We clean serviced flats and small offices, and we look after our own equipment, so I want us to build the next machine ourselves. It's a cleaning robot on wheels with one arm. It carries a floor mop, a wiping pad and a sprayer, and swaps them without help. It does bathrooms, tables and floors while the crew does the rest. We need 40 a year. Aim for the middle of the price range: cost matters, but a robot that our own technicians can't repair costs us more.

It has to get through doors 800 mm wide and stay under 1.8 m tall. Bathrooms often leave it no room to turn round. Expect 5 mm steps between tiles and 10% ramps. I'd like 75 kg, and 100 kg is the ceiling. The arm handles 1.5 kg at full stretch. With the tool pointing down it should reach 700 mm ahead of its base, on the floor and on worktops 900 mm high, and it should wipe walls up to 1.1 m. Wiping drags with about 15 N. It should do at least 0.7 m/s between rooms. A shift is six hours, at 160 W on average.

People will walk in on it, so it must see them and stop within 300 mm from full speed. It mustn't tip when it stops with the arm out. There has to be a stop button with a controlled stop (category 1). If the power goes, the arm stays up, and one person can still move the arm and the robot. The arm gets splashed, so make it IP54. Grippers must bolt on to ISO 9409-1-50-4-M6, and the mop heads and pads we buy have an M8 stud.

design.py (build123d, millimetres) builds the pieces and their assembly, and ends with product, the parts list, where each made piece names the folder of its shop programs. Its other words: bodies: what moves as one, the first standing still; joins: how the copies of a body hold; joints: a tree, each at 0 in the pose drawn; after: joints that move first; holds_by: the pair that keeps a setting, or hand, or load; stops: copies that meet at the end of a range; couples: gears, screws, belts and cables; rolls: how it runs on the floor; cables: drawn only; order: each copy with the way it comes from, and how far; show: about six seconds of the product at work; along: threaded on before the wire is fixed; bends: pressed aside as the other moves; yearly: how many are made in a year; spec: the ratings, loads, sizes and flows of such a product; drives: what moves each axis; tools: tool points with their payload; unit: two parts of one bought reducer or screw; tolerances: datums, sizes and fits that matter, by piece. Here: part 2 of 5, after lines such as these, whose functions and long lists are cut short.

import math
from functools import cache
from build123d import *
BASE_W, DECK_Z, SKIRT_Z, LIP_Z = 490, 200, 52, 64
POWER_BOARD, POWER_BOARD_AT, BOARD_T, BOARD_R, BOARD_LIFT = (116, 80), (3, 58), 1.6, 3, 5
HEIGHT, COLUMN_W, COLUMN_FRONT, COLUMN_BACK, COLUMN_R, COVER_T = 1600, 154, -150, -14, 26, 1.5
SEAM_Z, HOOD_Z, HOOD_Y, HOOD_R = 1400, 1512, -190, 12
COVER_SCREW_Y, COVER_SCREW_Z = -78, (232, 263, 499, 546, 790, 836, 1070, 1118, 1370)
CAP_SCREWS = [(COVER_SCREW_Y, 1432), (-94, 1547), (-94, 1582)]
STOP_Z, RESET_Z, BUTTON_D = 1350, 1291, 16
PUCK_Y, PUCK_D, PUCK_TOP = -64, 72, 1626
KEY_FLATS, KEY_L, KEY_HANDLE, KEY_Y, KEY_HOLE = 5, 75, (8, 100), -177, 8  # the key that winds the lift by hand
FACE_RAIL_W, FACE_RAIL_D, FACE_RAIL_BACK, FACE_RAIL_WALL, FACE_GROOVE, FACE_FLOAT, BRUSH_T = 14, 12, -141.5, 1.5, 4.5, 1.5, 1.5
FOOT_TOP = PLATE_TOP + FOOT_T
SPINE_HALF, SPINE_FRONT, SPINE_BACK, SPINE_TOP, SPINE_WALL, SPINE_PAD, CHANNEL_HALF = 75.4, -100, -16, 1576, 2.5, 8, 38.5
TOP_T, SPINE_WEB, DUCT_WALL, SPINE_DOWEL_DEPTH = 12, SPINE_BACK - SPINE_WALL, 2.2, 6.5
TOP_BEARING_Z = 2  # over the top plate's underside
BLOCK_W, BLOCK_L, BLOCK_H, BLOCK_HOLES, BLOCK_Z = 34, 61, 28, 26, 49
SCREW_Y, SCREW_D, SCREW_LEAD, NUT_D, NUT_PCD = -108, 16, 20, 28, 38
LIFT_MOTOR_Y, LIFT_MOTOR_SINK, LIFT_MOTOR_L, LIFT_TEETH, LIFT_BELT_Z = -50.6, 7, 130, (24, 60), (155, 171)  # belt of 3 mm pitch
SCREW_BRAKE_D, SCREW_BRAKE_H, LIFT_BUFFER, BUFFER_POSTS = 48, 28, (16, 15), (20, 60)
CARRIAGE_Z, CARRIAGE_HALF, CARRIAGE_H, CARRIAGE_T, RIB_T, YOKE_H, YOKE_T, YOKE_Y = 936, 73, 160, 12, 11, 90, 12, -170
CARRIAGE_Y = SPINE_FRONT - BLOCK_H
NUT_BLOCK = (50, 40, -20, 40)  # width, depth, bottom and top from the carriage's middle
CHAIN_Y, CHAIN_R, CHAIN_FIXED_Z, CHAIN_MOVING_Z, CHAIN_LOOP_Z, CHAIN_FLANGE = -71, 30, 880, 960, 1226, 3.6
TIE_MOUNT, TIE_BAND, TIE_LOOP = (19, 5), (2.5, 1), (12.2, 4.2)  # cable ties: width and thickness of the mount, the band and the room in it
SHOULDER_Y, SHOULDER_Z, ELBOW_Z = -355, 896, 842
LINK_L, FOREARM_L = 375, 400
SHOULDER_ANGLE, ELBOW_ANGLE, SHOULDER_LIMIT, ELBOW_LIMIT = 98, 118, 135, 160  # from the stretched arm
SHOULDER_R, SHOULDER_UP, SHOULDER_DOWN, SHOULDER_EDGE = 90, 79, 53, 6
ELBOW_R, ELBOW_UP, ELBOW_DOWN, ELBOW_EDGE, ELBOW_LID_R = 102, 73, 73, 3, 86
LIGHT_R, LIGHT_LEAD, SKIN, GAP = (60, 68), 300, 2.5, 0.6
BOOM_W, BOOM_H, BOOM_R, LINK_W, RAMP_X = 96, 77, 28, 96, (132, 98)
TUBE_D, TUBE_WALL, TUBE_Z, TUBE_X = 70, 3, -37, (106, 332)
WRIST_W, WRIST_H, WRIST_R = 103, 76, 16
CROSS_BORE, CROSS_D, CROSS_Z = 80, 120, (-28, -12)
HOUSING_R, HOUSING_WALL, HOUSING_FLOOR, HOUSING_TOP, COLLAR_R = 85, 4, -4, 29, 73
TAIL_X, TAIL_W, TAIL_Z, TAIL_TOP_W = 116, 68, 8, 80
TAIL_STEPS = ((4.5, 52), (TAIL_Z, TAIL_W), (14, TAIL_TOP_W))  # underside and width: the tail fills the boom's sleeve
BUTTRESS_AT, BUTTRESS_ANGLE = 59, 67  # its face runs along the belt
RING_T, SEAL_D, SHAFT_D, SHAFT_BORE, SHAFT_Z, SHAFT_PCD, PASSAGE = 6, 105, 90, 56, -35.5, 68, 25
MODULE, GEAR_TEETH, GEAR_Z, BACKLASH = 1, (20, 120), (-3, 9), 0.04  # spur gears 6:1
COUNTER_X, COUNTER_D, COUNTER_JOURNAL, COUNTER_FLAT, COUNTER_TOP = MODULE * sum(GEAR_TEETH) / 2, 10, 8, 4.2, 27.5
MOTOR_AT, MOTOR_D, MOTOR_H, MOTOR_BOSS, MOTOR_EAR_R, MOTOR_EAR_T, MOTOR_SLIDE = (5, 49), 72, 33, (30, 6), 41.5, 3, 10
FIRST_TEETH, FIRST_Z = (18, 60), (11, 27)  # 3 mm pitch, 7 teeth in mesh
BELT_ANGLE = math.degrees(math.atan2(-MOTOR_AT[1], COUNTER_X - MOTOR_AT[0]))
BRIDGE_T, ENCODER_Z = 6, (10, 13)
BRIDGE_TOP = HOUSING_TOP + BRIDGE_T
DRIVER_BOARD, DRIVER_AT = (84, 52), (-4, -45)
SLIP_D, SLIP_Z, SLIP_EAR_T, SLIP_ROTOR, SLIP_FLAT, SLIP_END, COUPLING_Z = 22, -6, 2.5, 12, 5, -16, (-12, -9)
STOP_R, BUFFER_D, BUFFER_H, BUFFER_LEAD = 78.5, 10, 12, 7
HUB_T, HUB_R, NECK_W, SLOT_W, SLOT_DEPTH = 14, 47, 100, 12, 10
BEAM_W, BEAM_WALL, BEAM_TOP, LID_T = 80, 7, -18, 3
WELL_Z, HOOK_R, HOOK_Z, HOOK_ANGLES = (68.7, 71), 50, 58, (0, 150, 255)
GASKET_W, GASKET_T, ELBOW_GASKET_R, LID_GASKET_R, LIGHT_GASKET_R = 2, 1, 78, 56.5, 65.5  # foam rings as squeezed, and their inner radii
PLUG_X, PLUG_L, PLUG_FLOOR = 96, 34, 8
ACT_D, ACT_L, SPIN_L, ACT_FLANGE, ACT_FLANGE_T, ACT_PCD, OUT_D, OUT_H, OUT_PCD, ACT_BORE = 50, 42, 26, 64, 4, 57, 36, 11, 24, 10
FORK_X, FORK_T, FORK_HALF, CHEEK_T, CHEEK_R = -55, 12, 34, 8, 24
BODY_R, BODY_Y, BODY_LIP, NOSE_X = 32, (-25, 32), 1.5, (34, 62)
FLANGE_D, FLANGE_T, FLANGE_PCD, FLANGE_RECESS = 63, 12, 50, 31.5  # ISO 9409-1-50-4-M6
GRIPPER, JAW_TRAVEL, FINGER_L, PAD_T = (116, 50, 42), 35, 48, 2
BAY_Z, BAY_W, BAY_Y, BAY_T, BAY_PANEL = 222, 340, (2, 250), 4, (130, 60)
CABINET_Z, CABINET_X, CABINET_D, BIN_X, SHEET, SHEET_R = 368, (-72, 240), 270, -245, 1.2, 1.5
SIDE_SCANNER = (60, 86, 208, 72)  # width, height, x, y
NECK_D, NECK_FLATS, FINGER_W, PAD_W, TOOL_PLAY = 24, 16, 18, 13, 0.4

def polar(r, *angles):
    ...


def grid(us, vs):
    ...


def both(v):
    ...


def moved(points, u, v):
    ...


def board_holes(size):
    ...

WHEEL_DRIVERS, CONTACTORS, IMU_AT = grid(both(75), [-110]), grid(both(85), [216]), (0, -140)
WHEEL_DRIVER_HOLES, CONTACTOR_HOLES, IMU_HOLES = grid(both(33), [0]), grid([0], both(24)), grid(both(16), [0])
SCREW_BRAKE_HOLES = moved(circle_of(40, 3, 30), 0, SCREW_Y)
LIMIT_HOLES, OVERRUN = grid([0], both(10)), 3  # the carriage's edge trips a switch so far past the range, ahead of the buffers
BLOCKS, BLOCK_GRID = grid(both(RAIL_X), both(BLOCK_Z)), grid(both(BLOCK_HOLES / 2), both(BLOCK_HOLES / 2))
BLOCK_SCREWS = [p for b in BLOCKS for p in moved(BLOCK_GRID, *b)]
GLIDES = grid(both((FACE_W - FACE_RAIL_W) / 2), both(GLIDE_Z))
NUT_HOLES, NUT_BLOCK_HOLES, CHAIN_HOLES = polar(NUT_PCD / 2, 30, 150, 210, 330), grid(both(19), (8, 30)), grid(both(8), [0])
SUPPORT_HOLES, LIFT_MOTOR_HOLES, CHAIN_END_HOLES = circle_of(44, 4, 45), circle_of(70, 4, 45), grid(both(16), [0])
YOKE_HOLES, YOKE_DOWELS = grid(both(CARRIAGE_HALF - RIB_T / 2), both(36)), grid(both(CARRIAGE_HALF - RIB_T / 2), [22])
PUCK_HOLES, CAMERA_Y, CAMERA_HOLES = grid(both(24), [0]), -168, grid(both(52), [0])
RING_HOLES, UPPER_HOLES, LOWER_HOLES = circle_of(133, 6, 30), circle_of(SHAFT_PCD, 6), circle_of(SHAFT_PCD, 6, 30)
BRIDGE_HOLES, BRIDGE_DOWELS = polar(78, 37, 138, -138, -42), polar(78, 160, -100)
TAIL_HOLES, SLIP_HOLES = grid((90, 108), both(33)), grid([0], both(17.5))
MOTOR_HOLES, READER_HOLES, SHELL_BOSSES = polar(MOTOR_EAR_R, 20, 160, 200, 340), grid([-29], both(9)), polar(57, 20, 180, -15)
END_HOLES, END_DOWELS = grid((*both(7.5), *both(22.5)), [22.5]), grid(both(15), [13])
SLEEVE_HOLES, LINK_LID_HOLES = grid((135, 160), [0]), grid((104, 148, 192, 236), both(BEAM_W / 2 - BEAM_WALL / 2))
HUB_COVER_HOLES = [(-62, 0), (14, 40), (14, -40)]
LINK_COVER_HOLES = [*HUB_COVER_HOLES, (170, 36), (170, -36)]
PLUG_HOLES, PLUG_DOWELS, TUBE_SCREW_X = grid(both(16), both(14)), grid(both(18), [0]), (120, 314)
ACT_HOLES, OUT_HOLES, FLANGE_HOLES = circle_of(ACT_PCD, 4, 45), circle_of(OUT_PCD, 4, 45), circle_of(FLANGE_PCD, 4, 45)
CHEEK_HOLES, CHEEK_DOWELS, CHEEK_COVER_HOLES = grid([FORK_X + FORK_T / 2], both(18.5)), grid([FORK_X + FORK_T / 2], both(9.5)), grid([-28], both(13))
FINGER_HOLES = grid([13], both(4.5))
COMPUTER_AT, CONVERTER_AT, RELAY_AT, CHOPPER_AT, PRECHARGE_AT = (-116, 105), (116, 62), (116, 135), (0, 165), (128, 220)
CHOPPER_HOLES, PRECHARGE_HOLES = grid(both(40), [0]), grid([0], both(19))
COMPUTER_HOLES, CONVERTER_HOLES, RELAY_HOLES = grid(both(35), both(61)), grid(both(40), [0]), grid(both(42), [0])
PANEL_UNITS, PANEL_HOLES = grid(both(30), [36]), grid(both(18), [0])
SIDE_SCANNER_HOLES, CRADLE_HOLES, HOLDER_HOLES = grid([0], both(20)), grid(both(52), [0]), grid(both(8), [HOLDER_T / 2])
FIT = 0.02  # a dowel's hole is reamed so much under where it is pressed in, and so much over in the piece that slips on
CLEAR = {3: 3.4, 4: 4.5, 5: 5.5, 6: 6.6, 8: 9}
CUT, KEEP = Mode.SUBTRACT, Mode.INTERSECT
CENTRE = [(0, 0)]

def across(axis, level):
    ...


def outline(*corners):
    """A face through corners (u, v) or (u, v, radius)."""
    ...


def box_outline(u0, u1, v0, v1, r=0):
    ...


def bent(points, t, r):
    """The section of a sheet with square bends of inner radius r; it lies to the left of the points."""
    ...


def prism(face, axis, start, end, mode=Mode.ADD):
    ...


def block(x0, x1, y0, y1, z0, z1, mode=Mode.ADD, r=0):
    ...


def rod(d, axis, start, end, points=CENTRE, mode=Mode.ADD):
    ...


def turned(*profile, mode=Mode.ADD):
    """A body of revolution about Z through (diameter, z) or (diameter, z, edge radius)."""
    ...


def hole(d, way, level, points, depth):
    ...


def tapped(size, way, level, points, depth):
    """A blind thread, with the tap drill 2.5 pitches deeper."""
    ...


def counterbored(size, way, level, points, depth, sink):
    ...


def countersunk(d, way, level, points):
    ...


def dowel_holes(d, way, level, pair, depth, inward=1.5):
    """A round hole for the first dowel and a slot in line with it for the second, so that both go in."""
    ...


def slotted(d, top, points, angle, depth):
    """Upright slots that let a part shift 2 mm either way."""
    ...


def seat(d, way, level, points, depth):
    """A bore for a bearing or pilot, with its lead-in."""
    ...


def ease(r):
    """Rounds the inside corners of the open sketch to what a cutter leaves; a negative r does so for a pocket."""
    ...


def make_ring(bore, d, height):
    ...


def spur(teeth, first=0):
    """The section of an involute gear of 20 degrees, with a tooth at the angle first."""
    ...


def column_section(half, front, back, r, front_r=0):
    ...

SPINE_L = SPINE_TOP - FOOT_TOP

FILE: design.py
def make_rail_block():
    with BuildPart() as runner:
        block(*both(BLOCK_W / 2), -BLOCK_H, -4.3, *both(BLOCK_L / 2))
        prism(outline((-7.55, 0), (-7.55, -5.03), (-5.55, -7.03), (-5.55, -9.97), (-7.55, -11.97), (-7.55, -15.05), (7.55, -15.05), (7.55, -11.97), (5.55, -9.97), (5.55, -7.03), (7.55, -5.03), (7.55, 0)), "Z", *both(BLOCK_L / 2), CUT)
        hole(4, "-Y", -BLOCK_H, BLOCK_GRID, 5)
    return runner.part


SCREW_SHOULDER, SCREW_END, SCREW_THREAD = 12, LIFT_BELT_Z[0] + 0.5 - FOOT_TOP, (LIFT_BELT_Z[1] - FOOT_TOP, -19)  # from the top of the foot plate
MOTOR_END, MOTOR_COLLAR = SCREW_END + LIFT_MOTOR_SINK, -4


def make_pulley_key():
    """Key 3 x 3 x 12, DIN 6885 A, in its place on the ball screw."""
    with BuildPart() as key:
        prism(box_outline(*both(1.5), SCREW_END + 1.5, SCREW_END + 13.5, 1.5), "X", 3.2, 6.2)
    return key.part


def make_ball_screw():
    brake, top = SPINE_L - SCREW_BRAKE_H - 4, SPINE_L + TOP_BEARING_Z
    with BuildPart() as screw:
        turned((0, SCREW_END), (10, SCREW_END), (10, SCREW_THREAD[0]), (12, SCREW_THREAD[0]), (12, SCREW_SHOULDER), (SCREW_D, SCREW_SHOULDER), (SCREW_D, brake), (12, brake), (12, top), (10, top), (10, top + 8), (0, top + 8))
        with BuildSketch(Plane.XY.offset(top + 8)):  # socket for the lift key
            RegularPolygon(KEY_FLATS / 2 + 0.05, 6, major_radius=False)
        extrude(amount=-7, mode=CUT)
        add(make_pulley_key(), mode=CUT)
        block(3, 7.5, *both(2), brake + 6, brake + 20)  # key 4 x 4 for the brake
        hole(4, "-Z", SCREW_END, CENTRE, 12)
    return screw.part


def make_lift_key():
    """Without power it winds the lift through both brakes: 5 N m, and 20 mm a turn. It is kept in the cap, beside the plug over the screw."""
    with BuildPart() as key:
        with BuildSketch():
            RegularPolygon(KEY_FLATS / 2, 6, major_radius=False)
        extrude(amount=-KEY_L)
        rod(KEY_HANDLE[0], "X", *both(KEY_HANDLE[1] / 2))
    return key.part


def make_key_plug():
    with BuildPart() as plug:
        turned((0, -5), (KEY_HOLE - 1, -5), (KEY_HOLE + 0.2, -3), (KEY_HOLE + 0.2, 0), (KEY_HOLE + 4, 0), (KEY_HOLE + 4, 1.2, 1), (0, 1.2))
    return plug.part


def make_screw_brake():
    """It hangs under the top plate and holds the screw itself, so that the arm stays up if the belt fails."""
    with BuildPart() as brake:
        turned((16.1, -SCREW_BRAKE_H), (SCREW_BRAKE_D, -SCREW_BRAKE_H), (SCREW_BRAKE_D, 0), (16.1, 0), (16.1, -12), (33, -12), (33, -18), (16.1, -18))
        hole(CLEAR[3], "+Z", 0, moved(SCREW_BRAKE_HOLES, 0, -SCREW_Y), SCREW_BRAKE_H)
    return brake.part


def make_brake_disc():
    with BuildPart() as disc:
        turned((12.03, -17.95), (32.9, -17.95), (32.9, -12.05), (12.03, -12.05))
        block(0, 7.8, *both(2.01), -18, -12, CUT)
    return disc.part


def make_top_bearing(inner):
    """One ring of the 6000 bearing, with its race."""
    d, race = (10, 15.1) if inner else (26, 15.15)
    with BuildPart() as ring:
        turned((d, 0), (race, 0), (race, 2), (race + 3, 4), (race, 6), (race, 8), (d, 8))
    return ring.part


def make_ball_nut():
    with BuildPart() as nut:
        rod(48, "Z", -10, 0)
        block(*both(24), *both(19.8), -10, 0, KEEP)
        rod(NUT_D, "Z", 0, 45)
        rod(SCREW_D + 0.06, "Z", -10, 45, mode=CUT)
        hole(CLEAR[5], "+Z", 0, NUT_HOLES, 10)
    return nut.part


def make_screw_support():
    with BuildPart() as support:
        rod(54, "Z", 0, 10)
        block(*both(22), *both(22), 0, 10, KEEP)
        rod(36, "Z", -17, 0)
        hole(CLEAR[4], "+Z", 10, SUPPORT_HOLES, 10)
        turned((0, -17), (18.1, -17), (18.1, -10), (21.1, -10), (21.1, 6), (18.1, 6), (18.1, 10), (0, 10), mode=CUT)
    return support.part


def make_support_sleeve():
    with BuildPart() as sleeve:
        turned((12, -19), (18, -19), (18, -9.97), (21, -9.97), (21, 5.97), (18, 5.97), (18, SCREW_SHOULDER), (12, SCREW_SHOULDER))
    return sleeve.part


def make_lift_motor():
    with BuildPart() as motor:
        block(*both(30), *both(30), 0, LIFT_MOTOR_L, r=6)
        rod(50, "Z", -3, 0)
        rod(11.1, "Z", -3, 0, mode=CUT)
        rod(31, "Z", 8, 48, mode=CUT)
        rod(11.1, "Z", 0, 70, mode=CUT)
        hole(5, "-Z", 0, LIFT_MOTOR_HOLES, 10)
    return motor.part


def make_lift_rotor():
    with BuildPart() as rotor:
        turned((0, MOTOR_END), (11, MOTOR_END), (11, MOTOR_COLLAR), (14, MOTOR_COLLAR), (14, -3.05), (11, -3.05), (11, 8.05), (30, 8.05), (30, 47.95), (11, 47.95), (11, 69), (0, 69))
        block(3, 7, *both(2), MOTOR_END + 2, MOTOR_END + 22)  # key 4 x 4, DIN 6885
        hole(4, "-Z", MOTOR_END, CENTRE, 12)
    return rotor.part


def make_carriage():
    """Its origin lies amid the face that sits on the blocks."""
    front = YOKE_Y - CARRIAGE_Y
    with BuildPart() as carriage:
        prism(box_outline(*both(CARRIAGE_HALF), *both(CARRIAGE_H / 2), 5), "Y", -CARRIAGE_T, 0)
        for side in (-1, 1):
            block(side * (CARRIAGE_HALF - RIB_T), side * CARRIAGE_HALF, front, 0, *both(YOKE_H / 2))
        prism(outline((24, -8, 7.5), (90, -8), (90, 8), (24, 8, 7.5)), "Y", front, 0, CUT)  # cable way
        prism(box_outline(*both(21), -66, -12, 10), "Y", -CARRIAGE_T, 0, CUT)
        hole(4, "-Y", -CARRIAGE_T, GLIDES, CARRIAGE_T)
        counterbored(4, "-Y", -CARRIAGE_T, BLOCK_SCREWS, CARRIAGE_T, 4.4)
        counterbored(5, "-Y", -CARRIAGE_T, NUT_BLOCK_HOLES, CARRIAGE_T, 5.5)
        tapped(5, "-Y", front, YOKE_HOLES, 14)
        hole(5 - FIT, "-Y", front, YOKE_DOWELS, 10)
    return carriage.part


def make_nut_block():
    width, depth, low, high = NUT_BLOCK
    with BuildPart() as housing:
        block(*both(width / 2), *both(depth / 2), low, high, r=2)
        seat(NUT_D + 0.05, "-Z", low, CENTRE, high - low)
        tapped(5, "-Z", low, NUT_HOLES, 12)
        tapped(5, "-Y", -depth / 2, NUT_BLOCK_HOLES, 11)
        tapped(3, "+Y", depth / 2, moved(CHAIN_END_HOLES, 0, CHAIN_MOVING_Z + 12 - CARRIAGE_Z), 6)
    return housing.part


def chain_socket(x):
    """The end link of the drag chain, 15 x 22."""
    block(x - 7.5, x + 7.5, *both(11), 0, 22)
    block(x - 5, x + 5, *both(8.5), 0, 22, CUT)


def make_fixed_chain_bracket():
    web = SPINE_WEB - CHAIN_Y
    with BuildPart() as bracket:
        chain_socket(-CHAIN_R)
        block(-CHAIN_R - 5, -CHAIN_R - 2, 11, web, 0, 22)
        block(-CHAIN_R - 5, 2, web - CHAIN_FLANGE, web, 0, 22)
        hole(CLEAR[3], "+Y", web, moved(CHAIN_HOLES, -14, 12), CHAIN_FLANGE)
    return bracket.part


def make_moving_chain_bracket():
    back = SCREW_Y + NUT_BLOCK[1] / 2 - CHAIN_Y
    with BuildPart() as bracket:
        chain_socket(CHAIN_R)
        block(-21, CHAIN_R - 4, back, back + 2, 0, 22)
        block(CHAIN_R - 7, CHAIN_R - 4, back, -11, 0, 22)
        hole(CLEAR[3], "-Y", back, moved(CHAIN_END_HOLES, 0, 12), 2)
    return bracket.part


def make_cable_tie():
    """On its self-adhesive mount, it holds the column's fixed leads to the spine's web, away from the drag chain."""
    (side, height), (width, t), (across_loop, depth) = TIE_MOUNT, TIE_BAND, TIE_LOOP
    with BuildPart() as tie:
        block(*both(side / 2), -height, 0, *both(side / 2))
        block(*both(across_loop / 2 + t), -height - depth - t, 0, *both(width / 2), r=2 * t)
        block(*both(across_loop / 2), -height - depth, -height, *both(width / 2), CUT, t)
    return tie.part


def make_limit_switch():
    with BuildPart() as switch:
        block(*both(5), 1.5 - BLOCK_H, 0, *both(6))
        block(*both(5), -4, 0, *both(14))
        hole(CLEAR[3], "+Y", 0, LIMIT_HOLES, 4)
    return switch.part


def make_column_cover():
    half, top = COLUMN_W / 2, SEAM_Z - DECK_Z - 1
    with BuildPart() as cover:
        prism(bent([(half, COLUMN_FRONT), (half, COLUMN_BACK), (-half, COLUMN_BACK), (-half, COLUMN_FRONT)], COVER_T, COLUMN_R - COVER_T), "Z", 0, top)
        rod(CLEAR[4], "X", *both(half), moved(grid([COVER_SCREW_Y], COVER_SCREW_Z), 0, -DECK_Z - 0.5), CUT)
        hole(BUTTON_D + 0.2, "+Y", COLUMN_BACK, moved(grid([0], (STOP_Z, RESET_Z)), 0, -DECK_Z - 0.5), COVER_T)
    return cover.part


def make_column_cap():
    half, hood, top = COLUMN_W / 2, HOOD_Z - SEAM_Z, HEIGHT - SEAM_Z
    with BuildPart() as cap:
        prism(column_section(half, HOOD_Y, COLUMN_BACK, COLUMN_R, HOOD_R), "Z", 0, top)
        fillet(cap.edges().group_by(Axis.Z)[-1], 3)
        block(*both(half), HOOD_Y, COLUMN_FRONT, 0, hood, CUT)
        prism(column_section(half - COVER_T + 0.1, COLUMN_FRONT - 0.1, COLUMN_BACK - COVER_T, COLUMN_R - COVER_T), "Z", 0, top - 3, CUT)
        prism(column_section(half - SKIN, HOOD_Y + SKIN, COLUMN_FRONT + 10, 0, HOOD_R - SKIN), "Z", hood + SKIN, top - 3, CUT)
        rod(8, "Z", hood, hood + 9, moved(CAMERA_HOLES, 0, CAMERA_Y))
        hole(2.3, "-Z", hood, moved(CAMERA_HOLES, 0, CAMERA_Y), 9)
        hole(16, "-Z", hood, [(30, CAMERA_Y + 2)], SKIN)  # passes the plug
        for x, _ in GLIDES[1:3]:  # the face rails pass the hood's floor
            block(x - FACE_RAIL_W / 2 - 0.6, x + FACE_RAIL_W / 2 + 0.6, FACE_RAIL_BACK - FACE_RAIL_D - 0.6, COLUMN_FRONT, hood, hood + SKIN, CUT)
        hole(PUCK_D + 1, "+Z", top, [(0, PUCK_Y)], 3)
        hole(KEY_HOLE, "+Z", top, [(0, SCREW_Y)], 3)
        d, length = KEY_HANDLE  # the key's bed, with a dish for two fingers, and its sheath
        block(*both(length / 2 + 3), KEY_Y - d / 2 - 2.5, KEY_Y + d / 2 + 2.5, top - d - 2, top - 1)
        block(-42, -18, HOOD_Y + 1, KEY_Y + 16, top - d - 2, top - 1)
        rod(10.5, "Z", hood + 1, top - 1, [(0, KEY_Y)])
        block(*both(length / 2 + 1), KEY_Y - d / 2 - 0.5, KEY_Y + d / 2 + 0.5, top - d, top, CUT)
        block(-40, -20, HOOD_Y + 4, KEY_Y + 14, top - d, top, CUT, 3)
        hole(6.5, "+Z", top, [(0, KEY_Y)], KEY_L + d / 2 + 1)
        rod(CLEAR[4], "X", *both(half), moved(CAP_SCREWS, 0, -SEAM_Z), CUT)
    return cap.part


def make_depth_camera():
    with BuildPart() as camera:
        prism(outline((15, 0), (15, -36, 4), (2, -36, 4), (-12, -14, 4), (-12, 0)), "X", *both(45))
        block(*both(57), *both(6), -3, 0, r=3)
        hole(3.2, "+Z", 0, CAMERA_HOLES, 3)
    return camera.part


def make_top_scanner():
    height = PUCK_TOP - SPINE_TOP - TOP_T
    with BuildPart() as puck:
        turned((0, 0), (PUCK_D, 0), (PUCK_D, height - 4, 9), (30, height), (0, height))
        hole(4, "-Z", 0, PUCK_HOLES, 10)
    return puck.part


def make_button(cap_d, cap_h):
    """A 16 mm panel button; the panel's face is z = 0."""
    with BuildPart() as button:
        turned((0, -30), (BUTTON_D - 1, -30), (BUTTON_D - 1, -10), (BUTTON_D, -10), (BUTTON_D, 0), (22, 0), (22, 3), (15, 3), (15, cap_h * 0.55), (cap_d, cap_h * 0.55), (cap_d, cap_h, 2), (0, cap_h))
    return button.part


# Joint module of shoulder and elbow; +x points back along the link that carries it
BUFFER_HOLES = {limit: polar(STOP_R, *both(limit + BUFFER_LEAD)) for limit in (SHOULDER_LIMIT, ELBOW_LIMIT)}
DRIVER_HOLES = moved(board_holes(DRIVER_BOARD), *DRIVER_AT)
COLLAR_Z = CROSS_Z[0] + 0.2  # short of the bearing, so that the ring clamps it


def make_joint_housing():
    """Beside the large pulley's pocket the arm's moment passes through two buttresses, the stepped tail and the bridge that is screwed down on them."""
    with BuildPart() as housing:
        rod(2 * COLLAR_R, "Z", COLLAR_Z, CROSS_Z[1])
        rod(2 * HOUSING_R, "Z", CROSS_Z[1], HOUSING_TOP)
        for z, width in TAIL_STEPS:
            with BuildSketch(Plane.XY.offset(z)):
                Circle(HOUSING_R)
                add(box_outline(0, TAIL_X, *both(width / 2), 2))
                ease(8.5)
            extrude(amount=HOUSING_TOP - z)
        buffers = [p for pair in BUFFER_HOLES.values() for p in pair]
        for floor, r in ((HOUSING_FLOOR, 12.5), (FIRST_Z[0] - 1, 30.2)):  # room for the pinion, then for the large pulley
            with BuildSketch(Plane.XY.offset(floor)):
                Circle(HOUSING_R - HOUSING_WALL)
                with Locations(*BRIDGE_HOLES, *BRIDGE_DOWELS, *buffers):
                    Circle(6, mode=CUT)
                for side in (-1, 1):
                    add(Rot(0, 0, side * BUTTRESS_ANGLE) * outline((BUTTRESS_AT, -side * 70), (BUTTRESS_AT, -side * 27), (HOUSING_R, -side * 10), (HOUSING_R, -side * 70)), mode=CUT)
                with Locations((COUNTER_X, 0)):
                    Circle(r)
                ease(-5.5)
            extrude(amount=HOUSING_TOP - floor, mode=CUT)
        rod(111, "Z", CROSS_Z[0], HOUSING_FLOOR, mode=CUT)
        seat(CROSS_D, "-Z", COLLAR_Z, CENTRE, CROSS_Z[1] - COLLAR_Z)
        seat(19, "+Z", HOUSING_FLOOR, [(COUNTER_X, 0)], 6)
        hole(14, "+Z", HOUSING_FLOOR, [(COUNTER_X, 0)], 6.5)
        hole(CLEAR[4], "-Z", CROSS_Z[0], RING_HOLES, HOUSING_FLOOR - CROSS_Z[0])
        tapped(5, "-Z", CROSS_Z[1], buffers, 7.5)
        tapped(4, "+Z", HOUSING_TOP, BRIDGE_HOLES, 12)
        tapped(4, "+Z", HOUSING_TOP, TAIL_HOLES, 10)
        hole(5 - FIT, "+Z", HOUSING_TOP, BRIDGE_DOWELS, 10.5)
        tapped(6, "+X", TAIL_X, END_HOLES, 11.5)
        hole(5 - FIT, "+X", TAIL_X, END_DOWELS, 9)
    return housing.part


def clamp_ring_profile():
    return [(SEAL_D + 0.8, 0), (2 * COLLAR_R, 0), (2 * COLLAR_R, RING_T), (SEAL_D, RING_T), (SEAL_D, 0.4)]


def make_clamp_ring():
    with BuildPart() as ring:
        turned(*clamp_ring_profile())
        hole(4, "+Z", RING_T, RING_HOLES, RING_T)
    return ring.part


def make_lip_seal():
    """Case and lip are drawn free."""
    case, lip = SEAL_D + 0.2, SHAFT_D - 0.6
    with BuildPart() as seal:
        turned((SHAFT_D + 1, 0), (case, 0), (case, RING_T), (SEAL_D - 3, RING_T), (SEAL_D - 3, 2), (SHAFT_D + 3, 2), (SHAFT_D + 3, 4.5), (SHAFT_D + 1, 4.5), (lip, 3.5))
    return seal.part


def make_cross_roller(inner):
    """One ring of the crossed-roller bearing, with the V of its race."""
    z0, z1, d = *CROSS_Z, CROSS_BORE if inner else CROSS_D
    race, middle = 98 + (-0.03 if inner else 0.03), sum(CROSS_Z) / 2
    with BuildPart() as ring:
        turned((d, z0), (race, z0), (race, middle - 3), (race + 6, middle), (race, middle + 3), (race, z1), (d, z1))
    return ring.part


SHAFT_TOP = CROSS_Z[1] - 0.3  # short of the ring, so that the gear clamps it


def hollow_shaft_profile():
    return [(SHAFT_BORE + 1, SHAFT_Z), (SHAFT_D - 1, SHAFT_Z), (SHAFT_D, SHAFT_Z + 0.5), (SHAFT_D, CROSS_Z[0] - 1), (SHAFT_D - 2, CROSS_Z[0]), (CROSS_BORE, CROSS_Z[0], 0.4),
            (CROSS_BORE, SHAFT_TOP - 0.6), (CROSS_BORE - 1.2, SHAFT_TOP), (SHAFT_BORE + 1, SHAFT_TOP), (SHAFT_BORE, SHAFT_TOP - 0.5), (SHAFT_BORE, SHAFT_Z + 0.5)]


def make_hollow_shaft():
    with BuildPart() as shaft:
        turned(*hollow_shaft_profile())
        tapped(5, "+Z", SHAFT_TOP, UPPER_HOLES, 13)
        tapped(5, "-Z", SHAFT_Z, LOWER_HOLES, 13)
    return shaft.part


GEAR_FLANGE, GEAR_WEB, GEAR_WALL, GEAR_RIM, GEAR_HUB = CROSS_Z[1] + 4, GEAR_Z[0] + 3, (82, 88), 111, 32
GEAR_TIP, PINION_TIP, PINION_Z = MODULE * (GEAR_TEETH[1] + 2), MODULE * (GEAR_TEETH[0] + 2), (GEAR_Z[0] - 0.5, GEAR_Z[1] + 0.5)


def output_gear_profile():
    pilot, low = SHAFT_BORE - 0.05, CROSS_Z[1]
    return [(PASSAGE + 2, low - 2), (pilot - 1, low - 2), (pilot, low - 1.5), (pilot, low), (GEAR_WALL[1], low), (GEAR_WALL[1], GEAR_Z[0]), (GEAR_TIP, GEAR_Z[0]), (GEAR_TIP, GEAR_Z[1]),
            (GEAR_HUB, GEAR_Z[1]), (GEAR_HUB, ENCODER_Z[0]), (29.95, ENCODER_Z[0]), (29.95, ENCODER_Z[1]), (PASSAGE + 1, ENCODER_Z[1]), (PASSAGE, ENCODER_Z[1] - 0.5), (PASSAGE, low - 1)]


def cut_teeth(teeth, span, first=0):
    with BuildSketch(mode=Mode.PRIVATE) as gaps:
        Circle(MODULE * (teeth / 2 + 2))
        add(spur(teeth, first), mode=CUT)
    prism(gaps.sketch, "Z", *span, CUT)


@cache
def make_output_gear():
    """It clamps the bearing's inner ring. The teeth are hardened and greased for life: 130 MPa at the root and 650 on the flank at 30 N m."""
    with BuildPart() as gear:
        turned(*output_gear_profile())
        turned((GEAR_HUB, GEAR_FLANGE), (GEAR_WALL[0], GEAR_FLANGE), (GEAR_WALL[0], GEAR_WEB), (GEAR_RIM, GEAR_WEB), (GEAR_RIM, GEAR_Z[1]), (GEAR_HUB, GEAR_Z[1]), mode=CUT)
        hole(CLEAR[5], "+Z", GEAR_FLANGE, UPPER_HOLES, GEAR_FLANGE - CROSS_Z[1])
        cut_teeth(GEAR_TEETH[1], GEAR_Z)
    return gear.part


def countershaft_profile():
    low, top, d = HOUSING_FLOOR - 6, COUNTER_TOP + 6, COUNTER_JOURNAL
    return [(0, low), (d - 0.8, low), (d, low + 0.4), (d, HOUSING_FLOOR), (COUNTER_D, HOUSING_FLOOR), (COUNTER_D, PINION_Z[0]), (PINION_TIP, PINION_Z[0]), (PINION_TIP, PINION_Z[1]),
            (14, PINION_Z[1]), (14, FIRST_Z[0]), (COUNTER_D, FIRST_Z[0]), (COUNTER_D, COUNTER_TOP), (d, COUNTER_TOP), (d, top - 0.4), (d - 0.8, top), (0, top)]


def make_countershaft():
    """The pinion is cut on it; the journals are ground after it is hardened."""
    with BuildPart() as shaft:
        turned(*countershaft_profile())
        block(COUNTER_FLAT, 6, *both(6), FIRST_Z[0] + 2, FIRST_Z[1] - 2, CUT)
        cut_teeth(GEAR_TEETH[0], PINION_Z)
    return shaft.part


def make_joint_bridge():
    """The motor's pulley is lowered into the slack belt through the long window, where the belt is also seen and its tension measured."""
    with BuildPart() as bridge:
        with BuildSketch(Plane.XY.offset(HOUSING_TOP)):
            Circle(HOUSING_R)
            add(box_outline(0, TAIL_X - 1, *both(TAIL_TOP_W / 2), 6))
            ease(8.5)
            add(box_outline(-32, 32, -62, -30, 8), mode=CUT)
            add(box_outline(-70, -48, -36, -10, 8), mode=CUT)
            add(box_outline(-70, -44, 10, 36, 8), mode=CUT)
            add(Pos(MOTOR_AT) * Rot(0, 0, BELT_ANGLE) * box_outline(-MOTOR_BOSS[0] / 2 - 3, 27, *both(MOTOR_BOSS[0] / 2 + 0.5), 12), mode=CUT)
            add(Pos(MOTOR_AT) * Rot(0, 0, BELT_ANGLE) * box_outline(15, 54, -15, 0, 6), mode=CUT)
        extrude(amount=BRIDGE_T)
        hole(SLIP_D - 2, "+Z", BRIDGE_TOP, CENTRE, BRIDGE_T)
        seat(19, "-Z", HOUSING_TOP, [(COUNTER_X, 0)], COUNTER_TOP + 6.3 - HOUSING_TOP)
        hole(15, "+Z", BRIDGE_TOP, [(COUNTER_X, 0)], BRIDGE_T)
        hole(CLEAR[4], "+Z", BRIDGE_TOP, BRIDGE_HOLES + TAIL_HOLES, BRIDGE_T)
        dowel_holes(5 + FIT, "+Z", BRIDGE_TOP, BRIDGE_DOWELS, BRIDGE_T)
        hole(4, "+Z", BRIDGE_TOP, moved(MOTOR_HOLES, *MOTOR_AT), BRIDGE_T)
        hole(CLEAR[3], "+Z", BRIDGE_TOP, READER_HOLES, BRIDGE_T)
        hole(3, "+Z", BRIDGE_TOP, SHELL_BOSSES + DRIVER_HOLES + SLIP_HOLES, BRIDGE_T)
    return bridge.part


MOTOR_BELT_Z = (FIRST_Z[0] + 0.5, FIRST_Z[1] - 0.5)


def make_joint_stator():
    """The brake lies behind the rotor. The slots in its ears tension the belt, and their screws are reached from above."""
    boss, depth = MOTOR_BOSS
    with BuildPart() as stator:
        with BuildSketch():
            with Locations(*MOTOR_HOLES):
                Circle(6)
        extrude(amount=MOTOR_EAR_T)
        turned((0, -depth), (boss, -depth), (boss, 0), (MOTOR_D, 0), (MOTOR_D, MOTOR_H, 2), (0, MOTOR_H))
        turned((0, -depth), (8.1, -depth), (8.1, 3), (57, 3), (57, 18), (8.1, 18), (8.1, 31), (0, 31), mode=CUT)
        slotted(CLEAR[4], MOTOR_EAR_T, MOTOR_HOLES, BELT_ANGLE, MOTOR_EAR_T)
    return stator.part


def make_joint_rotor():
    end = FIRST_Z[0] - BRIDGE_TOP
    with BuildPart() as rotor:
        turned((0, end), (8, end), (8, 3.05), (56, 3.05), (56, 17.95), (8, 17.95), (8, 30), (0, 30))
        block(3.5, 4, *both(3), end, -MOTOR_BOSS[1] - 1, CUT)
    return rotor.part


def make_encoder_head():
    with BuildPart() as head:
        block(-34, -14, *both(14), ENCODER_Z[1] + 0.5, HOUSING_TOP, r=2)
        hole(3, "+Z", HOUSING_TOP, READER_HOLES, 6)
    return head.part

def make_slip_ring():
    """A capsule that hangs from the bridge into the gear's bore, so that no lead is twisted."""
    with BuildPart() as case:
        rod(SLIP_D, "Z", SLIP_Z, HOUSING_TOP)
        block(*both(SLIP_D / 2 + 1), *both(SLIP_HOLES[1][1] + 4.5), HOUSING_TOP - SLIP_EAR_T, HOUSING_TOP, r=8)
        turned((0, SLIP_Z), (SLIP_ROTOR + 0.1, SLIP_Z), (SLIP_ROTOR + 0.1, 0), (SLIP_ROTOR + 3.1, 0), (SLIP_ROTOR + 3.1, 20), (0, 20), mode=CUT)
        hole(CLEAR[3], "+Z", HOUSING_TOP, SLIP_HOLES, SLIP_EAR_T)
    return case.part


def make_slip_ring_rotor():
    with BuildPart() as rotor:
        turned((0, SLIP_END), (SLIP_ROTOR - 1, SLIP_END), (SLIP_ROTOR, SLIP_END + 0.5), (SLIP_ROTOR, 0.05), (SLIP_ROTOR + 3, 0.05), (SLIP_ROTOR + 3, 19.95), (0, 19.95))
        block(SLIP_FLAT, SLIP_ROTOR, *both(SLIP_ROTOR), SLIP_END, SLIP_Z - 1, CUT)
    return rotor.part


def make_slip_ring_coupling():
    """A rubber disc, drawn free, in the gear's bore: it turns the slip ring's rotor by its flat and doesn't load its bearings."""
    with BuildPart() as disc:
        with BuildSketch():
            Circle(PASSAGE / 2 + 0.2)
            Circle(SLIP_ROTOR / 2 - 0.1, mode=CUT)
            add(box_outline(SLIP_FLAT - 0.1, SLIP_ROTOR / 2 + 1, *both(SLIP_ROTOR / 2)))
        extrude(amount=COUPLING_Z[1] - COUPLING_Z[0])
    return disc.part


# Links
BOOM_END = YOKE_Y - SHOULDER_Y
BOOM_Z = CARRIAGE_Z - SHOULDER_Z
HUB_Z = SHAFT_Z - HUB_T
DROP = SHOULDER_Z - ELBOW_Z
BEAM_END = LINK_L - TAIL_X


def make_boom():
    with BuildPart() as boom:
        prism(box_outline(*both(CARRIAGE_HALF), BOOM_Z - YOKE_H / 2, BOOM_Z + YOKE_H / 2, 4), "X", BOOM_END - YOKE_T, BOOM_END)
        prism(box_outline(*both(TAIL_W / 2), TAIL_Z, 62, 6), "X", TAIL_X, BOOM_END - YOKE_T)
        prism(box_outline(*both(28), 34, 56, 9), "X", TAIL_X, BOOM_END, CUT)
        prism(box_outline(-90, 0, BOOM_Z - 6, BOOM_Z + 6), "X", BOOM_END - 6, BOOM_END, CUT)  # cable way
        counterbored(6, "+X", BOOM_END, END_HOLES, BOOM_END - TAIL_X, BOOM_END - TAIL_X - 25)
        hole(5 + FIT, "-X", TAIL_X, END_DOWELS, 9)
        hole(CLEAR[5], "+X", BOOM_END, moved(YOKE_HOLES, 0, BOOM_Z), YOKE_T)
        dowel_holes(5 + FIT, "+X", BOOM_END, moved(YOKE_DOWELS, 0, BOOM_Z), YOKE_T)
        tapped(3, "-Z", TAIL_Z, SLEEVE_HOLES, 7)
    return boom.part


def hub_plate(reach, width, neck=0):
    """The plate under a hollow shaft, with its pilot and the tab for the stop pin."""
    with BuildSketch() as plan:
        Circle(HUB_R)
        add(box_outline(-STOP_R - 7, 0, *both(8), 6))
        add(box_outline(0, reach, *both(width / 2), 2))
        if neck:
            add(outline((0, -HUB_R + 2), (25, -neck / 2, 10), (62, -neck / 2, 10), (76, -width / 2), (76, width / 2), (62, neck / 2, 10), (25, neck / 2, 10), (0, HUB_R - 2)))
        ease(8.5)
    prism(plan.sketch, "Z", HUB_Z, SHAFT_Z)
    turned((0, SHAFT_Z), (SHAFT_BORE - 0.05, SHAFT_Z), (SHAFT_BORE - 0.05, SHAFT_Z + 2.6), (SHAFT_BORE - 0.85, SHAFT_Z + 3), (0, SHAFT_Z + 3))


def hub_holes(slot_end):
    """The cable is laid into its groove from above, so no plug has to pass it."""
    with BuildSketch() as way:
        Circle(20)
        add(box_outline(0, slot_end, *both(SLOT_W / 2), 5.5))
    prism(way.sketch, "Z", SHAFT_Z - SLOT_DEPTH, 0, CUT)
    counterbored(5, "-Z", HUB_Z, LOWER_HOLES, HUB_T, 5.2)
    hole(6 - FIT, "+Z", SHAFT_Z, [(-STOP_R, 0)], HUB_T)
    hole(3, "-Z", HUB_Z, HUB_COVER_HOLES, HUB_T)


def make_middle_link():
    with BuildPart() as link:
        hub_plate(BEAM_END, BEAM_W, NECK_W)
        for r, top in ((COLLAR_R + 1.5, CROSS_Z[1] - BUFFER_H - 1.5), (HOUSING_R + 3, BEAM_TOP)):  # the walls begin under the buffers, at the collar
            with BuildSketch(Plane.XY.offset(SHAFT_Z)):
                add(box_outline(0, BEAM_END, *both(BEAM_W / 2), 2))
                Circle(r, mode=CUT)
            extrude(amount=top - SHAFT_Z)
        block(96, BEAM_END - 10, *both(BEAM_W / 2 - BEAM_WALL), SHAFT_Z - SLOT_DEPTH, BEAM_TOP, CUT, 5.5)
        block(60, 100, *both(27), SHAFT_Z, BEAM_TOP, CUT)  # way for the driver to the end screws
        hub_holes(108)
        hole(CLEAR[6], "+X", BEAM_END, moved(END_HOLES, 0, -DROP), 10)
        hole(5 + FIT, "+X", BEAM_END, moved(END_DOWELS, 0, -DROP), 10)
        tapped(3, "+Z", BEAM_TOP, LINK_LID_HOLES, 7)
        tapped(3, "-Z", HUB_Z, LINK_COVER_HOLES[3:], 8)
    return link.part


def make_link_lid():
    with BuildPart() as lid:
        block(92, BEAM_END - 1, *both(BEAM_W / 2 + 1), 0, LID_T, r=3)
        prism(outline((205, -8, 7), (BEAM_END, -8), (BEAM_END, 8), (205, 8, 7)), "Z", 0, LID_T, CUT)
        hole(CLEAR[3], "+Z", LID_T, LINK_LID_HOLES, LID_T)
    return lid.part


def make_forearm_hub():
    with BuildPart() as hub:
        hub_plate(PLUG_X, 48)
        block(58, PLUG_X, *both(24), TUBE_Z - 22, HUB_Z, r=2)
        with BuildSketch(Plane.XY.offset(SHAFT_Z)):
            add(box_outline(0, PLUG_X, *both(24), 2))
            Circle(HOUSING_R + 1.5, mode=CUT)
        extrude(amount=TUBE_Z + 22 - SHAFT_Z)
        hub_holes(PLUG_X + 10)
        hole(6, "+X", PLUG_X, [(y, TUBE_Z + z) for y, z in PLUG_HOLES if z > 0], 14)
        tapped(6, "+X", PLUG_X, [(y, TUBE_Z + z) for y, z in PLUG_HOLES if z < 0], 14)
        hole(5 - FIT, "+X", PLUG_X, moved(PLUG_DOWELS, 0, TUBE_Z), 8)
    return hub.part


# The round pieces of the forearm lie along their own z
TUBE_BORE, TUBE_SEAT, TUBE_SEAT_L = TUBE_D - 2 * TUBE_WALL, 64.8, 29
RADIAL = [("+X", 1), ("-X", -1), ("+Y", 1), ("-Y", -1)]
MOUNT_L, MOUNT_LIP = 28, 4


def forearm_plug_profile():
    d = TUBE_SEAT - 0.1
    return [(22, 0), (d, 0), (d, PLUG_L - 0.8), (d - 1.6, PLUG_L), (54, PLUG_L), (54, PLUG_FLOOR), (22, PLUG_FLOOR)]


def make_forearm_plug():
    with BuildPart() as plug:
        turned(*forearm_plug_profile())
        hole(CLEAR[6], "-Z", 0, PLUG_HOLES, PLUG_FLOOR)
        dowel_holes(5 + FIT, "-Z", 0, PLUG_DOWELS, PLUG_FLOOR)
        for way, side in RADIAL:
            hole(4, way, side * TUBE_D / 2, [(0, TUBE_SCREW_X[0] - PLUG_X)], 12)
    return plug.part


def forearm_tube_profile():
    end = [(TUBE_BORE, TUBE_SEAT_L + 0.4), (TUBE_SEAT, TUBE_SEAT_L), (TUBE_SEAT, 0.4), (TUBE_SEAT + 0.8, 0), (TUBE_D, 0)]
    return end + [(d, TUBE_X[1] - TUBE_X[0] - z) for d, z in end[::-1]]


def make_forearm_tube():
    with BuildPart() as tube:
        turned(*forearm_tube_profile())
        for way, side in RADIAL:
            places = [(0, x - TUBE_X[0]) for x in TUBE_SCREW_X]
            hole(CLEAR[4], way, side * TUBE_D / 2, places, 6)
            countersunk(9, way, side * TUBE_D / 2, places)
    return tube.part


def roll_mount_profile():
    d, bore = TUBE_SEAT - 0.1, ACT_D + 0.06
    return [(bore, -MOUNT_L), (d - 1.6, -MOUNT_L), (d, 0.8 - MOUNT_L), (d, 0), (TUBE_D, 0), (TUBE_D, MOUNT_LIP), (bore + 1, MOUNT_LIP), (bore, MOUNT_LIP - 0.5)]


def make_roll_mount():
    with BuildPart() as mount:
        turned(*roll_mount_profile())
        tapped(3, "+Z", MOUNT_LIP, ACT_HOLES, 8)
        for way, side in RADIAL:
            hole(4, way, side * TUBE_D / 2, [(0, TUBE_SCREW_X[1] - TUBE_X[1])], 12)
    return mount.part


@cache
def make_actuator(length):
    """The case of a hollow wrist actuator; its flange sits on z = 0."""
    with BuildPart() as case:
        turned((ACT_BORE, -length), (ACT_D, -length), (ACT_D, 0), (ACT_FLANGE, 0), (ACT_FLANGE, ACT_FLANGE_T), (OUT_D + 0.1, ACT_FLANGE_T), (OUT_D + 0.1, -2), (OUT_D + 4.1, -2), (OUT_D + 4.1, -8), (ACT_BORE, -8))
        hole(CLEAR[3], "-Z", 0, ACT_HOLES, ACT_FLANGE_T)
    return case.part


def make_actuator_output():
    with BuildPart() as output:
        turned((ACT_BORE, -7.95), (OUT_D + 4, -7.95), (OUT_D + 4, -2.05), (OUT_D, -2.05), (OUT_D, OUT_H), (ACT_BORE, OUT_H))
        hole(3, "+Z", OUT_H, OUT_HOLES, 9)
    return output.part


def make_fork_base():
    back, front = FORK_X, FORK_X + FORK_T
    with BuildPart() as base:
        prism(box_outline(*both(FORK_HALF), *both(CHEEK_R), 1), "X", back, front)
        seat(OUT_D + 0.05, "-X", back, CENTRE, 2)
        hole(14, "+X", front, CENTRE, FORK_T)
        prism(box_outline(0, FORK_HALF, *both(3)), "X", front - 8, front, CUT)  # cable way
        counterbored(3, "+X", front, OUT_HOLES, FORK_T, 4)
        for way, side in (("-Y", -1), ("+Y", 1)):
            tapped(4, way, side * FORK_HALF, CHEEK_HOLES, 10)
            hole(5 - FIT, way, side * FORK_HALF, CHEEK_DOWELS, 9)
    return base.part


def cheek_plate():
    """A cheek lies flat, its inner face on z = 0."""
    prism(outline((FORK_X, -CHEEK_R, 2), (CHEEK_R, -CHEEK_R, CHEEK_R), (CHEEK_R, CHEEK_R, CHEEK_R), (FORK_X, CHEEK_R, 2)), "Z", 0, CHEEK_T)
    hole(CLEAR[4], "+Z", CHEEK_T, CHEEK_HOLES, CHEEK_T)
    dowel_holes(5 + FIT, "+Z", CHEEK_T, CHEEK_DOWELS, CHEEK_T, 0)
    hole(3, "+Z", CHEEK_T, CHEEK_COVER_HOLES, CHEEK_T)


def make_drive_cheek():
    with BuildPart() as cheek:
        cheek_plate()
        seat(OUT_D + 0.05, "-Z", 0, CENTRE, 2)
        hole(CLEAR[3], "+Z", CHEEK_T, OUT_HOLES, CHEEK_T)
    return cheek.part


def make_pivot_cheek():
    gap = FORK_HALF - BODY_Y[1] + BODY_LIP
    with BuildPart() as cheek:
        cheek_plate()
        turned((0, 0), (17.5, 0), (17.5, -gap), (15, -gap), (15, -gap - 4.6), (14.2, -gap - 5), (0, -gap - 5))
        rod(11, "Z", -gap - 5, CHEEK_T, mode=CUT)
        block(FORK_X + 4, FORK_X + 22, *both(3), 0, CHEEK_T, CUT, 2.8)
        block(FORK_X + 12, 0, *both(3), CHEEK_T - 5, CHEEK_T, CUT)  # room for the lead's bend
    return cheek.part


def make_wrist_body():
    with BuildPart() as body:
        prism(outline((NOSE_X[0], -BODY_R), (NOSE_X[0], BODY_R), (-BODY_R, BODY_R, BODY_R), (-BODY_R, -BODY_R, BODY_R)), "Y", *BODY_Y)
        rod(2 * BODY_R - 0.4, "X", *NOSE_X)
        seat(ACT_D + 0.06, "-Y", BODY_Y[0], CENTRE, BODY_Y[1] - BODY_Y[0] - 7)
        seat(24.02, "-Y", BODY_Y[1] - 7, CENTRE, 7 - BODY_LIP)
        hole(21, "+Y", BODY_Y[1], CENTRE, BODY_LIP)
        seat(ACT_D + 0.06, "+X", NOSE_X[1], CENTRE, SPIN_L + 0.5)
        hole(44, "+X", NOSE_X[1], [(2.5, 0)], SPIN_L + 6)  # room for the plug
        hole(7, "+X", NOSE_X[1] - SPIN_L - 6, [(20.5, 0)], 8)  # cable way
        tapped(3, "-Y", BODY_Y[0], ACT_HOLES, 8)
        tapped(3, "+X", NOSE_X[1], ACT_HOLES, 8)
    return body.part


def tool_flange_profile():
    pilot = OUT_D + 0.05
    return [(ACT_BORE, 2), (pilot, 2), (pilot, 0.4), (pilot + 0.8, 0), (FLANGE_D - 1, 0), (FLANGE_D, 0.5), (FLANGE_D, FLANGE_T - 0.5), (FLANGE_D - 1, FLANGE_T),
            (FLANGE_RECESS + 0.8, FLANGE_T), (FLANGE_RECESS, FLANGE_T - 0.4), (FLANGE_RECESS, FLANGE_T - 6), (ACT_BORE, FLANGE_T - 6)]


def make_tool_flange():
    with BuildPart() as flange:
        turned(*tool_flange_profile())
        hole(6, "+Z", FLANGE_T, FLANGE_HOLES, FLANGE_T)
        hole(6, "+Z", FLANGE_T, [(0, FLANGE_PCD / 2)], 7)  # 6 H7, ISO 9409-1
        hole(CLEAR[3], "+Z", FLANGE_T - 6, OUT_HOLES, 4)
    return flange.part


SLIDE_L, SPINDLE_Z = 19, GRIPPER[2] - 10


def make_gripper_body():
    width, depth, height = GRIPPER
    with BuildPart() as body:
        rod(FLANGE_D, "Z", 0, 10)
        rod(FLANGE_RECESS - 0.04, "Z", -2, 0)
        block(*both(width / 2), *both(depth / 2), 10, height, r=8)
        counterbored(6, "+Z", height, FLANGE_HOLES, height, height - 10)
        slotted(6 + FIT, 7, [(0, FLANGE_PCD / 2)], 90, 7)  # the pilot centres it, the pin only sets its turn
        run = PAD_T + JAW_TRAVEL + SLIDE_L
        for side in (-1, 1):
            block(side * PAD_T, side * run, *both(8.05), SPINDLE_Z - 6, height, CUT)
            block(side * PAD_T, side * run, *both(10.55), SPINDLE_Z - 6, SPINDLE_Z + 4, CUT)
        rod(6.06, "X", *both(run + 1), [(0, SPINDLE_Z)], CUT)
    return body.part


def make_gripper_spindle():
    with BuildPart() as spindle:
        rod(6, "X", *both(PAD_T + JAW_TRAVEL + SLIDE_L + 0.95))
    return spindle.part


def make_gripper_slide():
    with BuildPart() as slide:
        block(0, SLIDE_L, *both(8), SPINDLE_Z - 5.95, GRIPPER[2] + 1)
        block(0, SLIDE_L, *both(10.5), SPINDLE_Z - 5.95, SPINDLE_Z + 3.95)
        rod(6.06, "X", 0, SLIDE_L, [(0, SPINDLE_Z)], CUT)
        hole(3, "+Z", GRIPPER[2] + 1, FINGER_HOLES, 7)
    return slide.part


def make_finger():
    with BuildPart() as finger:
        prism(outline((0, 0), (SLIDE_L, 0), (SLIDE_L, 5), (7, 5, 2.8), (7, FINGER_L - 16), (4, FINGER_L, 1), (0, FINGER_L)), "Y", *both(FINGER_W / 2))
        hole(CLEAR[3], "+Z", 5, FINGER_HOLES, 5)
    return finger.part


def make_finger_pad():
    with BuildPart() as pad:
        block(*both(PAD_W / 2), *both(16), 0, PAD_T, r=2)
    return pad.part


# Covers of the arm
def make_gasket(r):
    """A ring of soft foam, 1.5 thick before it is squeezed flush with its groove."""
    return make_ring(2 * r, 2 * (r + GASKET_W), GASKET_T)


def drum_well(r, top):
    """The recess under a drum's lid, with the screw bosses and the slots that the lid's hooks catch in."""
    rod(2 * r + 4, "Z", WELL_Z[0], top - 1)
    rod(10, "Z", BRIDGE_TOP, WELL_Z[1], SHELL_BOSSES)
    for angle in HOOK_ANGLES:
        prism(Rot(0, 0, angle) * box_outline(HOOK_R - 3.2, HOOK_R + 3.9, *both(8.5)), "Z", HOOK_Z, WELL_Z[1])
    rod(2 * r, "Z", WELL_Z[1], top, mode=CUT)
    rod(86, "Z", WELL_Z[0], top, mode=CUT)
    for angle in HOOK_ANGLES:
        prism(Rot(0, 0, angle) * box_outline(HOOK_R - 1.4, HOOK_R + 1.8, *both(6.3)), "Z", HOOK_Z, WELL_Z[1], CUT)
    counterbored(3, "+Z", WELL_Z[1], SHELL_BOSSES, WELL_Z[1] - BRIDGE_TOP, WELL_Z[1] - BRIDGE_TOP - 3)


def drum_lid(r, under, top, gasket_r):
    """Its barbs slope both ways and let go at some 30 N, of which the gasket takes 15 at most."""
    turned((0, under), (2 * r, under), (2 * r, top, 0.8), (0, top))
    add(Pos(0, 0, under) * make_gasket(gasket_r), mode=CUT)
    tip, back = HOOK_Z - 2.8, HOOK_R + 1.6
    hook = outline((HOOK_R - 0.8, under), (HOOK_R + 0.2, tip), (back - 0.2, tip), (back + 0.8, HOOK_Z - 1), (back + 0.8, HOOK_Z - 0.7), (back, HOOK_Z + 0.1), (back, under))
    for angle in HOOK_ANGLES:
        extrude(Rot(0, 0, angle) * (Plane.XZ * hook), amount=6, both=True)


def boom_section(inset):
    return box_outline(*both(BOOM_W / 2 - inset), GAP + inset, GAP + BOOM_H - inset, BOOM_R - inset)


def make_shoulder_cover():
    d = 2 * SHOULDER_R
    with BuildPart() as cover:
        prism(boom_section(0), "X", 40, SHOULDER_R + 5)
        rod(d - 0.2, "Z", GAP, SHOULDER_UP, mode=KEEP)
        turned((0, GAP), (d, GAP), (d, SHOULDER_UP, SHOULDER_EDGE), (0, SHOULDER_UP))
        turned((0, GAP), (d - 2 * SKIN, GAP), (d - 2 * SKIN, SHOULDER_UP - SKIN, SHOULDER_EDGE - SKIN), (0, SHOULDER_UP - SKIN), mode=CUT)
        block(60, SHOULDER_R + 5, *both(TAIL_TOP_W / 2 + 2.5), GAP, 56, CUT)
        drum_well(LIGHT_R[1] + 0.3, SHOULDER_UP)
        add(Pos(0, 0, WELL_Z[1] - GASKET_T) * make_gasket(LIGHT_GASKET_R), mode=CUT)
        hole(9, "+Z", WELL_Z[1], polar(LIGHT_R[0], LIGHT_LEAD), 3)
    return cover.part


def make_boom_sleeve():
    with BuildPart() as sleeve:
        prism(boom_section(0), "X", 60, BOOM_END - YOKE_T - 0.3)
        rod(2 * SHOULDER_R + 0.6, "Z", 0, SHOULDER_UP, mode=CUT)
        with BuildSketch(Plane.XY.offset(GAP)):  # a skirt closes the drum's opening under the tail
            Circle(SHOULDER_R + 0.6)
            Circle(SHOULDER_R - 1.4, mode=CUT)
            add(box_outline(60, 100, *both(TAIL_TOP_W / 2 + 2.2)), mode=KEEP)
        extrude(amount=12)
        prism(boom_section(SKIN), "X", 60, BOOM_END, CUT)
        rod(10, "Z", GAP + 1, TAIL_Z, SLEEVE_HOLES)
        counterbored(3, "-Z", GAP, SLEEVE_HOLES, TAIL_Z, 3.5)
    return sleeve.part


LIGHT_BOARD_R, LIGHT_Z = (56, 67.5), WELL_Z[1] + BOARD_T


def make_light_board():
    with BuildPart() as board:
        rod(2 * LIGHT_BOARD_R[1], "Z", 0, BOARD_T)
        rod(2 * LIGHT_BOARD_R[0], "Z", 0, BOARD_T, mode=CUT)
    return board.part


def make_light_ring():
    """An opal channel over the LEDs; the lid bears on its inner ledge."""
    inner, outer, ledge, top = 2 * LIGHT_R[0], 2 * LIGHT_R[1], SHOULDER_UP - SKIN, SHOULDER_UP + 0.4
    with BuildPart() as ring:
        turned((outer, LIGHT_Z), (outer, top, 1), (inner, top, 1), (inner, ledge), (inner - 9, ledge), (inner - 9, ledge - 1.5),
               (inner + 3, ledge - 1.5), (inner + 3, top - 1.2), (outer - 3, top - 1.2), (outer - 3, LIGHT_Z))
    return ring.part


def make_shoulder_lid():
    with BuildPart() as lid:
        drum_lid(LIGHT_R[0] - 0.3, SHOULDER_UP - SKIN, SHOULDER_UP, LID_GASKET_R)
    return lid.part


def make_elbow_lid():
    with BuildPart() as lid:
        drum_lid(ELBOW_LID_R - 0.6, WELL_Z[1], ELBOW_UP, ELBOW_GASKET_R)
        block(ELBOW_LID_R - 5, ELBOW_LID_R, *both(5), WELL_Z[1], WELL_Z[1] + 1, CUT)  # a blade in the seam gets under it here
    return lid.part


def make_elbow_cover():
    """The upper half of the elbow drum, with the top and sides of the middle link."""
    d, top = 2 * ELBOW_R, DROP - GAP
    with BuildPart() as cover:
        for inset, mode in ((0, Mode.ADD), (SKIN, CUT)):
            side = outline((70, GAP), (LINK_L - 60, GAP), (LINK_L - 60, top - inset), (RAMP_X[0] - inset / 4, top - inset), (RAMP_X[1] - inset / 4, ELBOW_UP - 1 - inset), (70, ELBOW_UP - 1 - inset))
            prism(side, "Y", *both(LINK_W / 2 - inset), mode)
            turned((0, GAP), (d - 2 * inset, GAP), (d - 2 * inset, ELBOW_UP - inset, ELBOW_EDGE - inset), (0, ELBOW_UP - inset), mode=mode)
        rod(2 * SHOULDER_R + 0.8, "Z", 0, ELBOW_UP, [(LINK_L, 0)], CUT)
        block(LINK_L - 130, LINK_L - 127, *both(25), BEAM_TOP + LID_T + DROP, top - 1)  # rests on the link's lid
        drum_well(ELBOW_LID_R, ELBOW_UP)
    return cover.part


def make_link_cover():
    """The lower half of the shoulder drum, with the underside of the middle link."""
    d, low = 2 * SHOULDER_R, -SHOULDER_DOWN
    with BuildPart() as cover:
        block(60, LINK_L - 60, *both(LINK_W / 2 - SKIN - 0.3), low, low + SKIN)
        rod(2 * ELBOW_R - 6, "Z", low, 0, [(LINK_L, 0)], CUT)
        turned((0, low), (d - 3, low), (d, low + 1.5), (d, -GAP), (d - 2 * SKIN, -GAP), (d - 2 * SKIN, low + SKIN), (0, low + SKIN))
        block(60, SHOULDER_R, *both(BEAM_W / 2 + 1.5), low + SKIN, 0, CUT)
        rod(7, "Z", low + 1, HUB_Z, LINK_COVER_HOLES)
        hole(CLEAR[3], "-Z", low, LINK_COVER_HOLES, 5)
        hole(6.5, "-Z", low, LINK_COVER_HOLES, 1.2)
    return cover.part


def make_forearm_cover():
    """The lower half of the elbow drum, with the collar for the tube."""
    d, low = 2 * ELBOW_R, -ELBOW_DOWN
    with BuildPart() as cover:
        rod(TUBE_D + 1, "X", 80, TUBE_X[0] - 0.3, [(0, TUBE_Z)])
        turned((0, low), (d, low, 5), (d, -GAP), (0, -GAP))
        turned((0, low + SKIN), (d - 2 * SKIN, low + SKIN, 2.5), (d - 2 * SKIN, -GAP), (0, -GAP), mode=CUT)
        rod(TUBE_SEAT + 0.6, "X", 85, TUBE_X[0], [(0, TUBE_Z)], CUT)
        rod(11, "Z", low + 1, HUB_Z, HUB_COVER_HOLES)
        counterbored(3, "-Z", low, HUB_COVER_HOLES, HUB_Z - low, HUB_Z - low - 2.5)
    return cover.part


def make_wrist_cover():
    """One of two like halves: it flares from the tube and closes round the bend axis."""
    start, full = FORK_X - 25, FORK_X + 1
    with BuildPart() as cover:
        for inset, mode in ((0, Mode.ADD), (2, CUT)):
            w, h = WRIST_W / 2 - inset, WRIST_H / 2 - inset
            loft([across("X", start) * box_outline(*both(h), *both(h), h - 1), across("X", full) * box_outline(*both(w), *both(h), WRIST_R - inset)], mode=mode)
            prism(box_outline(*both(w), *both(h), WRIST_R - inset), "X", full, 0, mode)
            revolve(Plane.YZ * outline((-w, 0), (w, 0), (w, h, WRIST_R - inset), (-w, h, WRIST_R - inset)), Axis.Y, 180, mode=mode)
        block(start, WRIST_H, -WRIST_W, 0.15, *both(WRIST_H), CUT)
        block(FORK_X + FORK_T + 1, WRIST_H, 0, BODY_Y[1] + 1.5, *both(WRIST_H), CUT)
        rod(10, "Y", FORK_HALF + CHEEK_T, WRIST_W / 2 - 1, CHEEK_COVER_HOLES)
        counterbored(3, "+Y", WRIST_W / 2, CHEEK_COVER_HOLES, 12, WRIST_W / 2 - FORK_HALF - CHEEK_T - 2.5)
    return cover.part


# Bay and cabinet
TRAY_RIGHT, BACK_Y, POST_H = CABINET_X[1] - SHEET, CABINET_D - SHEET, CABINET_Z - BAY_Z - BAY_T
SIDE_SCANNERS = grid(both(SIDE_SCANNER[2]), [SIDE_SCANNER[3]])
SIDE_SCANNER_SCREWS = [p for at in SIDE_SCANNERS for p in moved(SIDE_SCANNER_HOLES, *at)]
BAY_UNIT_HOLES = moved(COMPUTER_HOLES, *COMPUTER_AT) + moved(CONVERTER_HOLES, *CONVERTER_AT) + moved(RELAY_HOLES, *RELAY_AT) + moved(CHOPPER_HOLES, *CHOPPER_AT)
BAY_UNIT_HOLES += moved(PRECHARGE_HOLES, *PRECHARGE_AT) + [p for at in CONTACTORS for p in moved(CONTACTOR_HOLES, *at)]
PANEL_SCREWS = [p for at in PANEL_UNITS for p in moved(PANEL_HOLES, *at)]
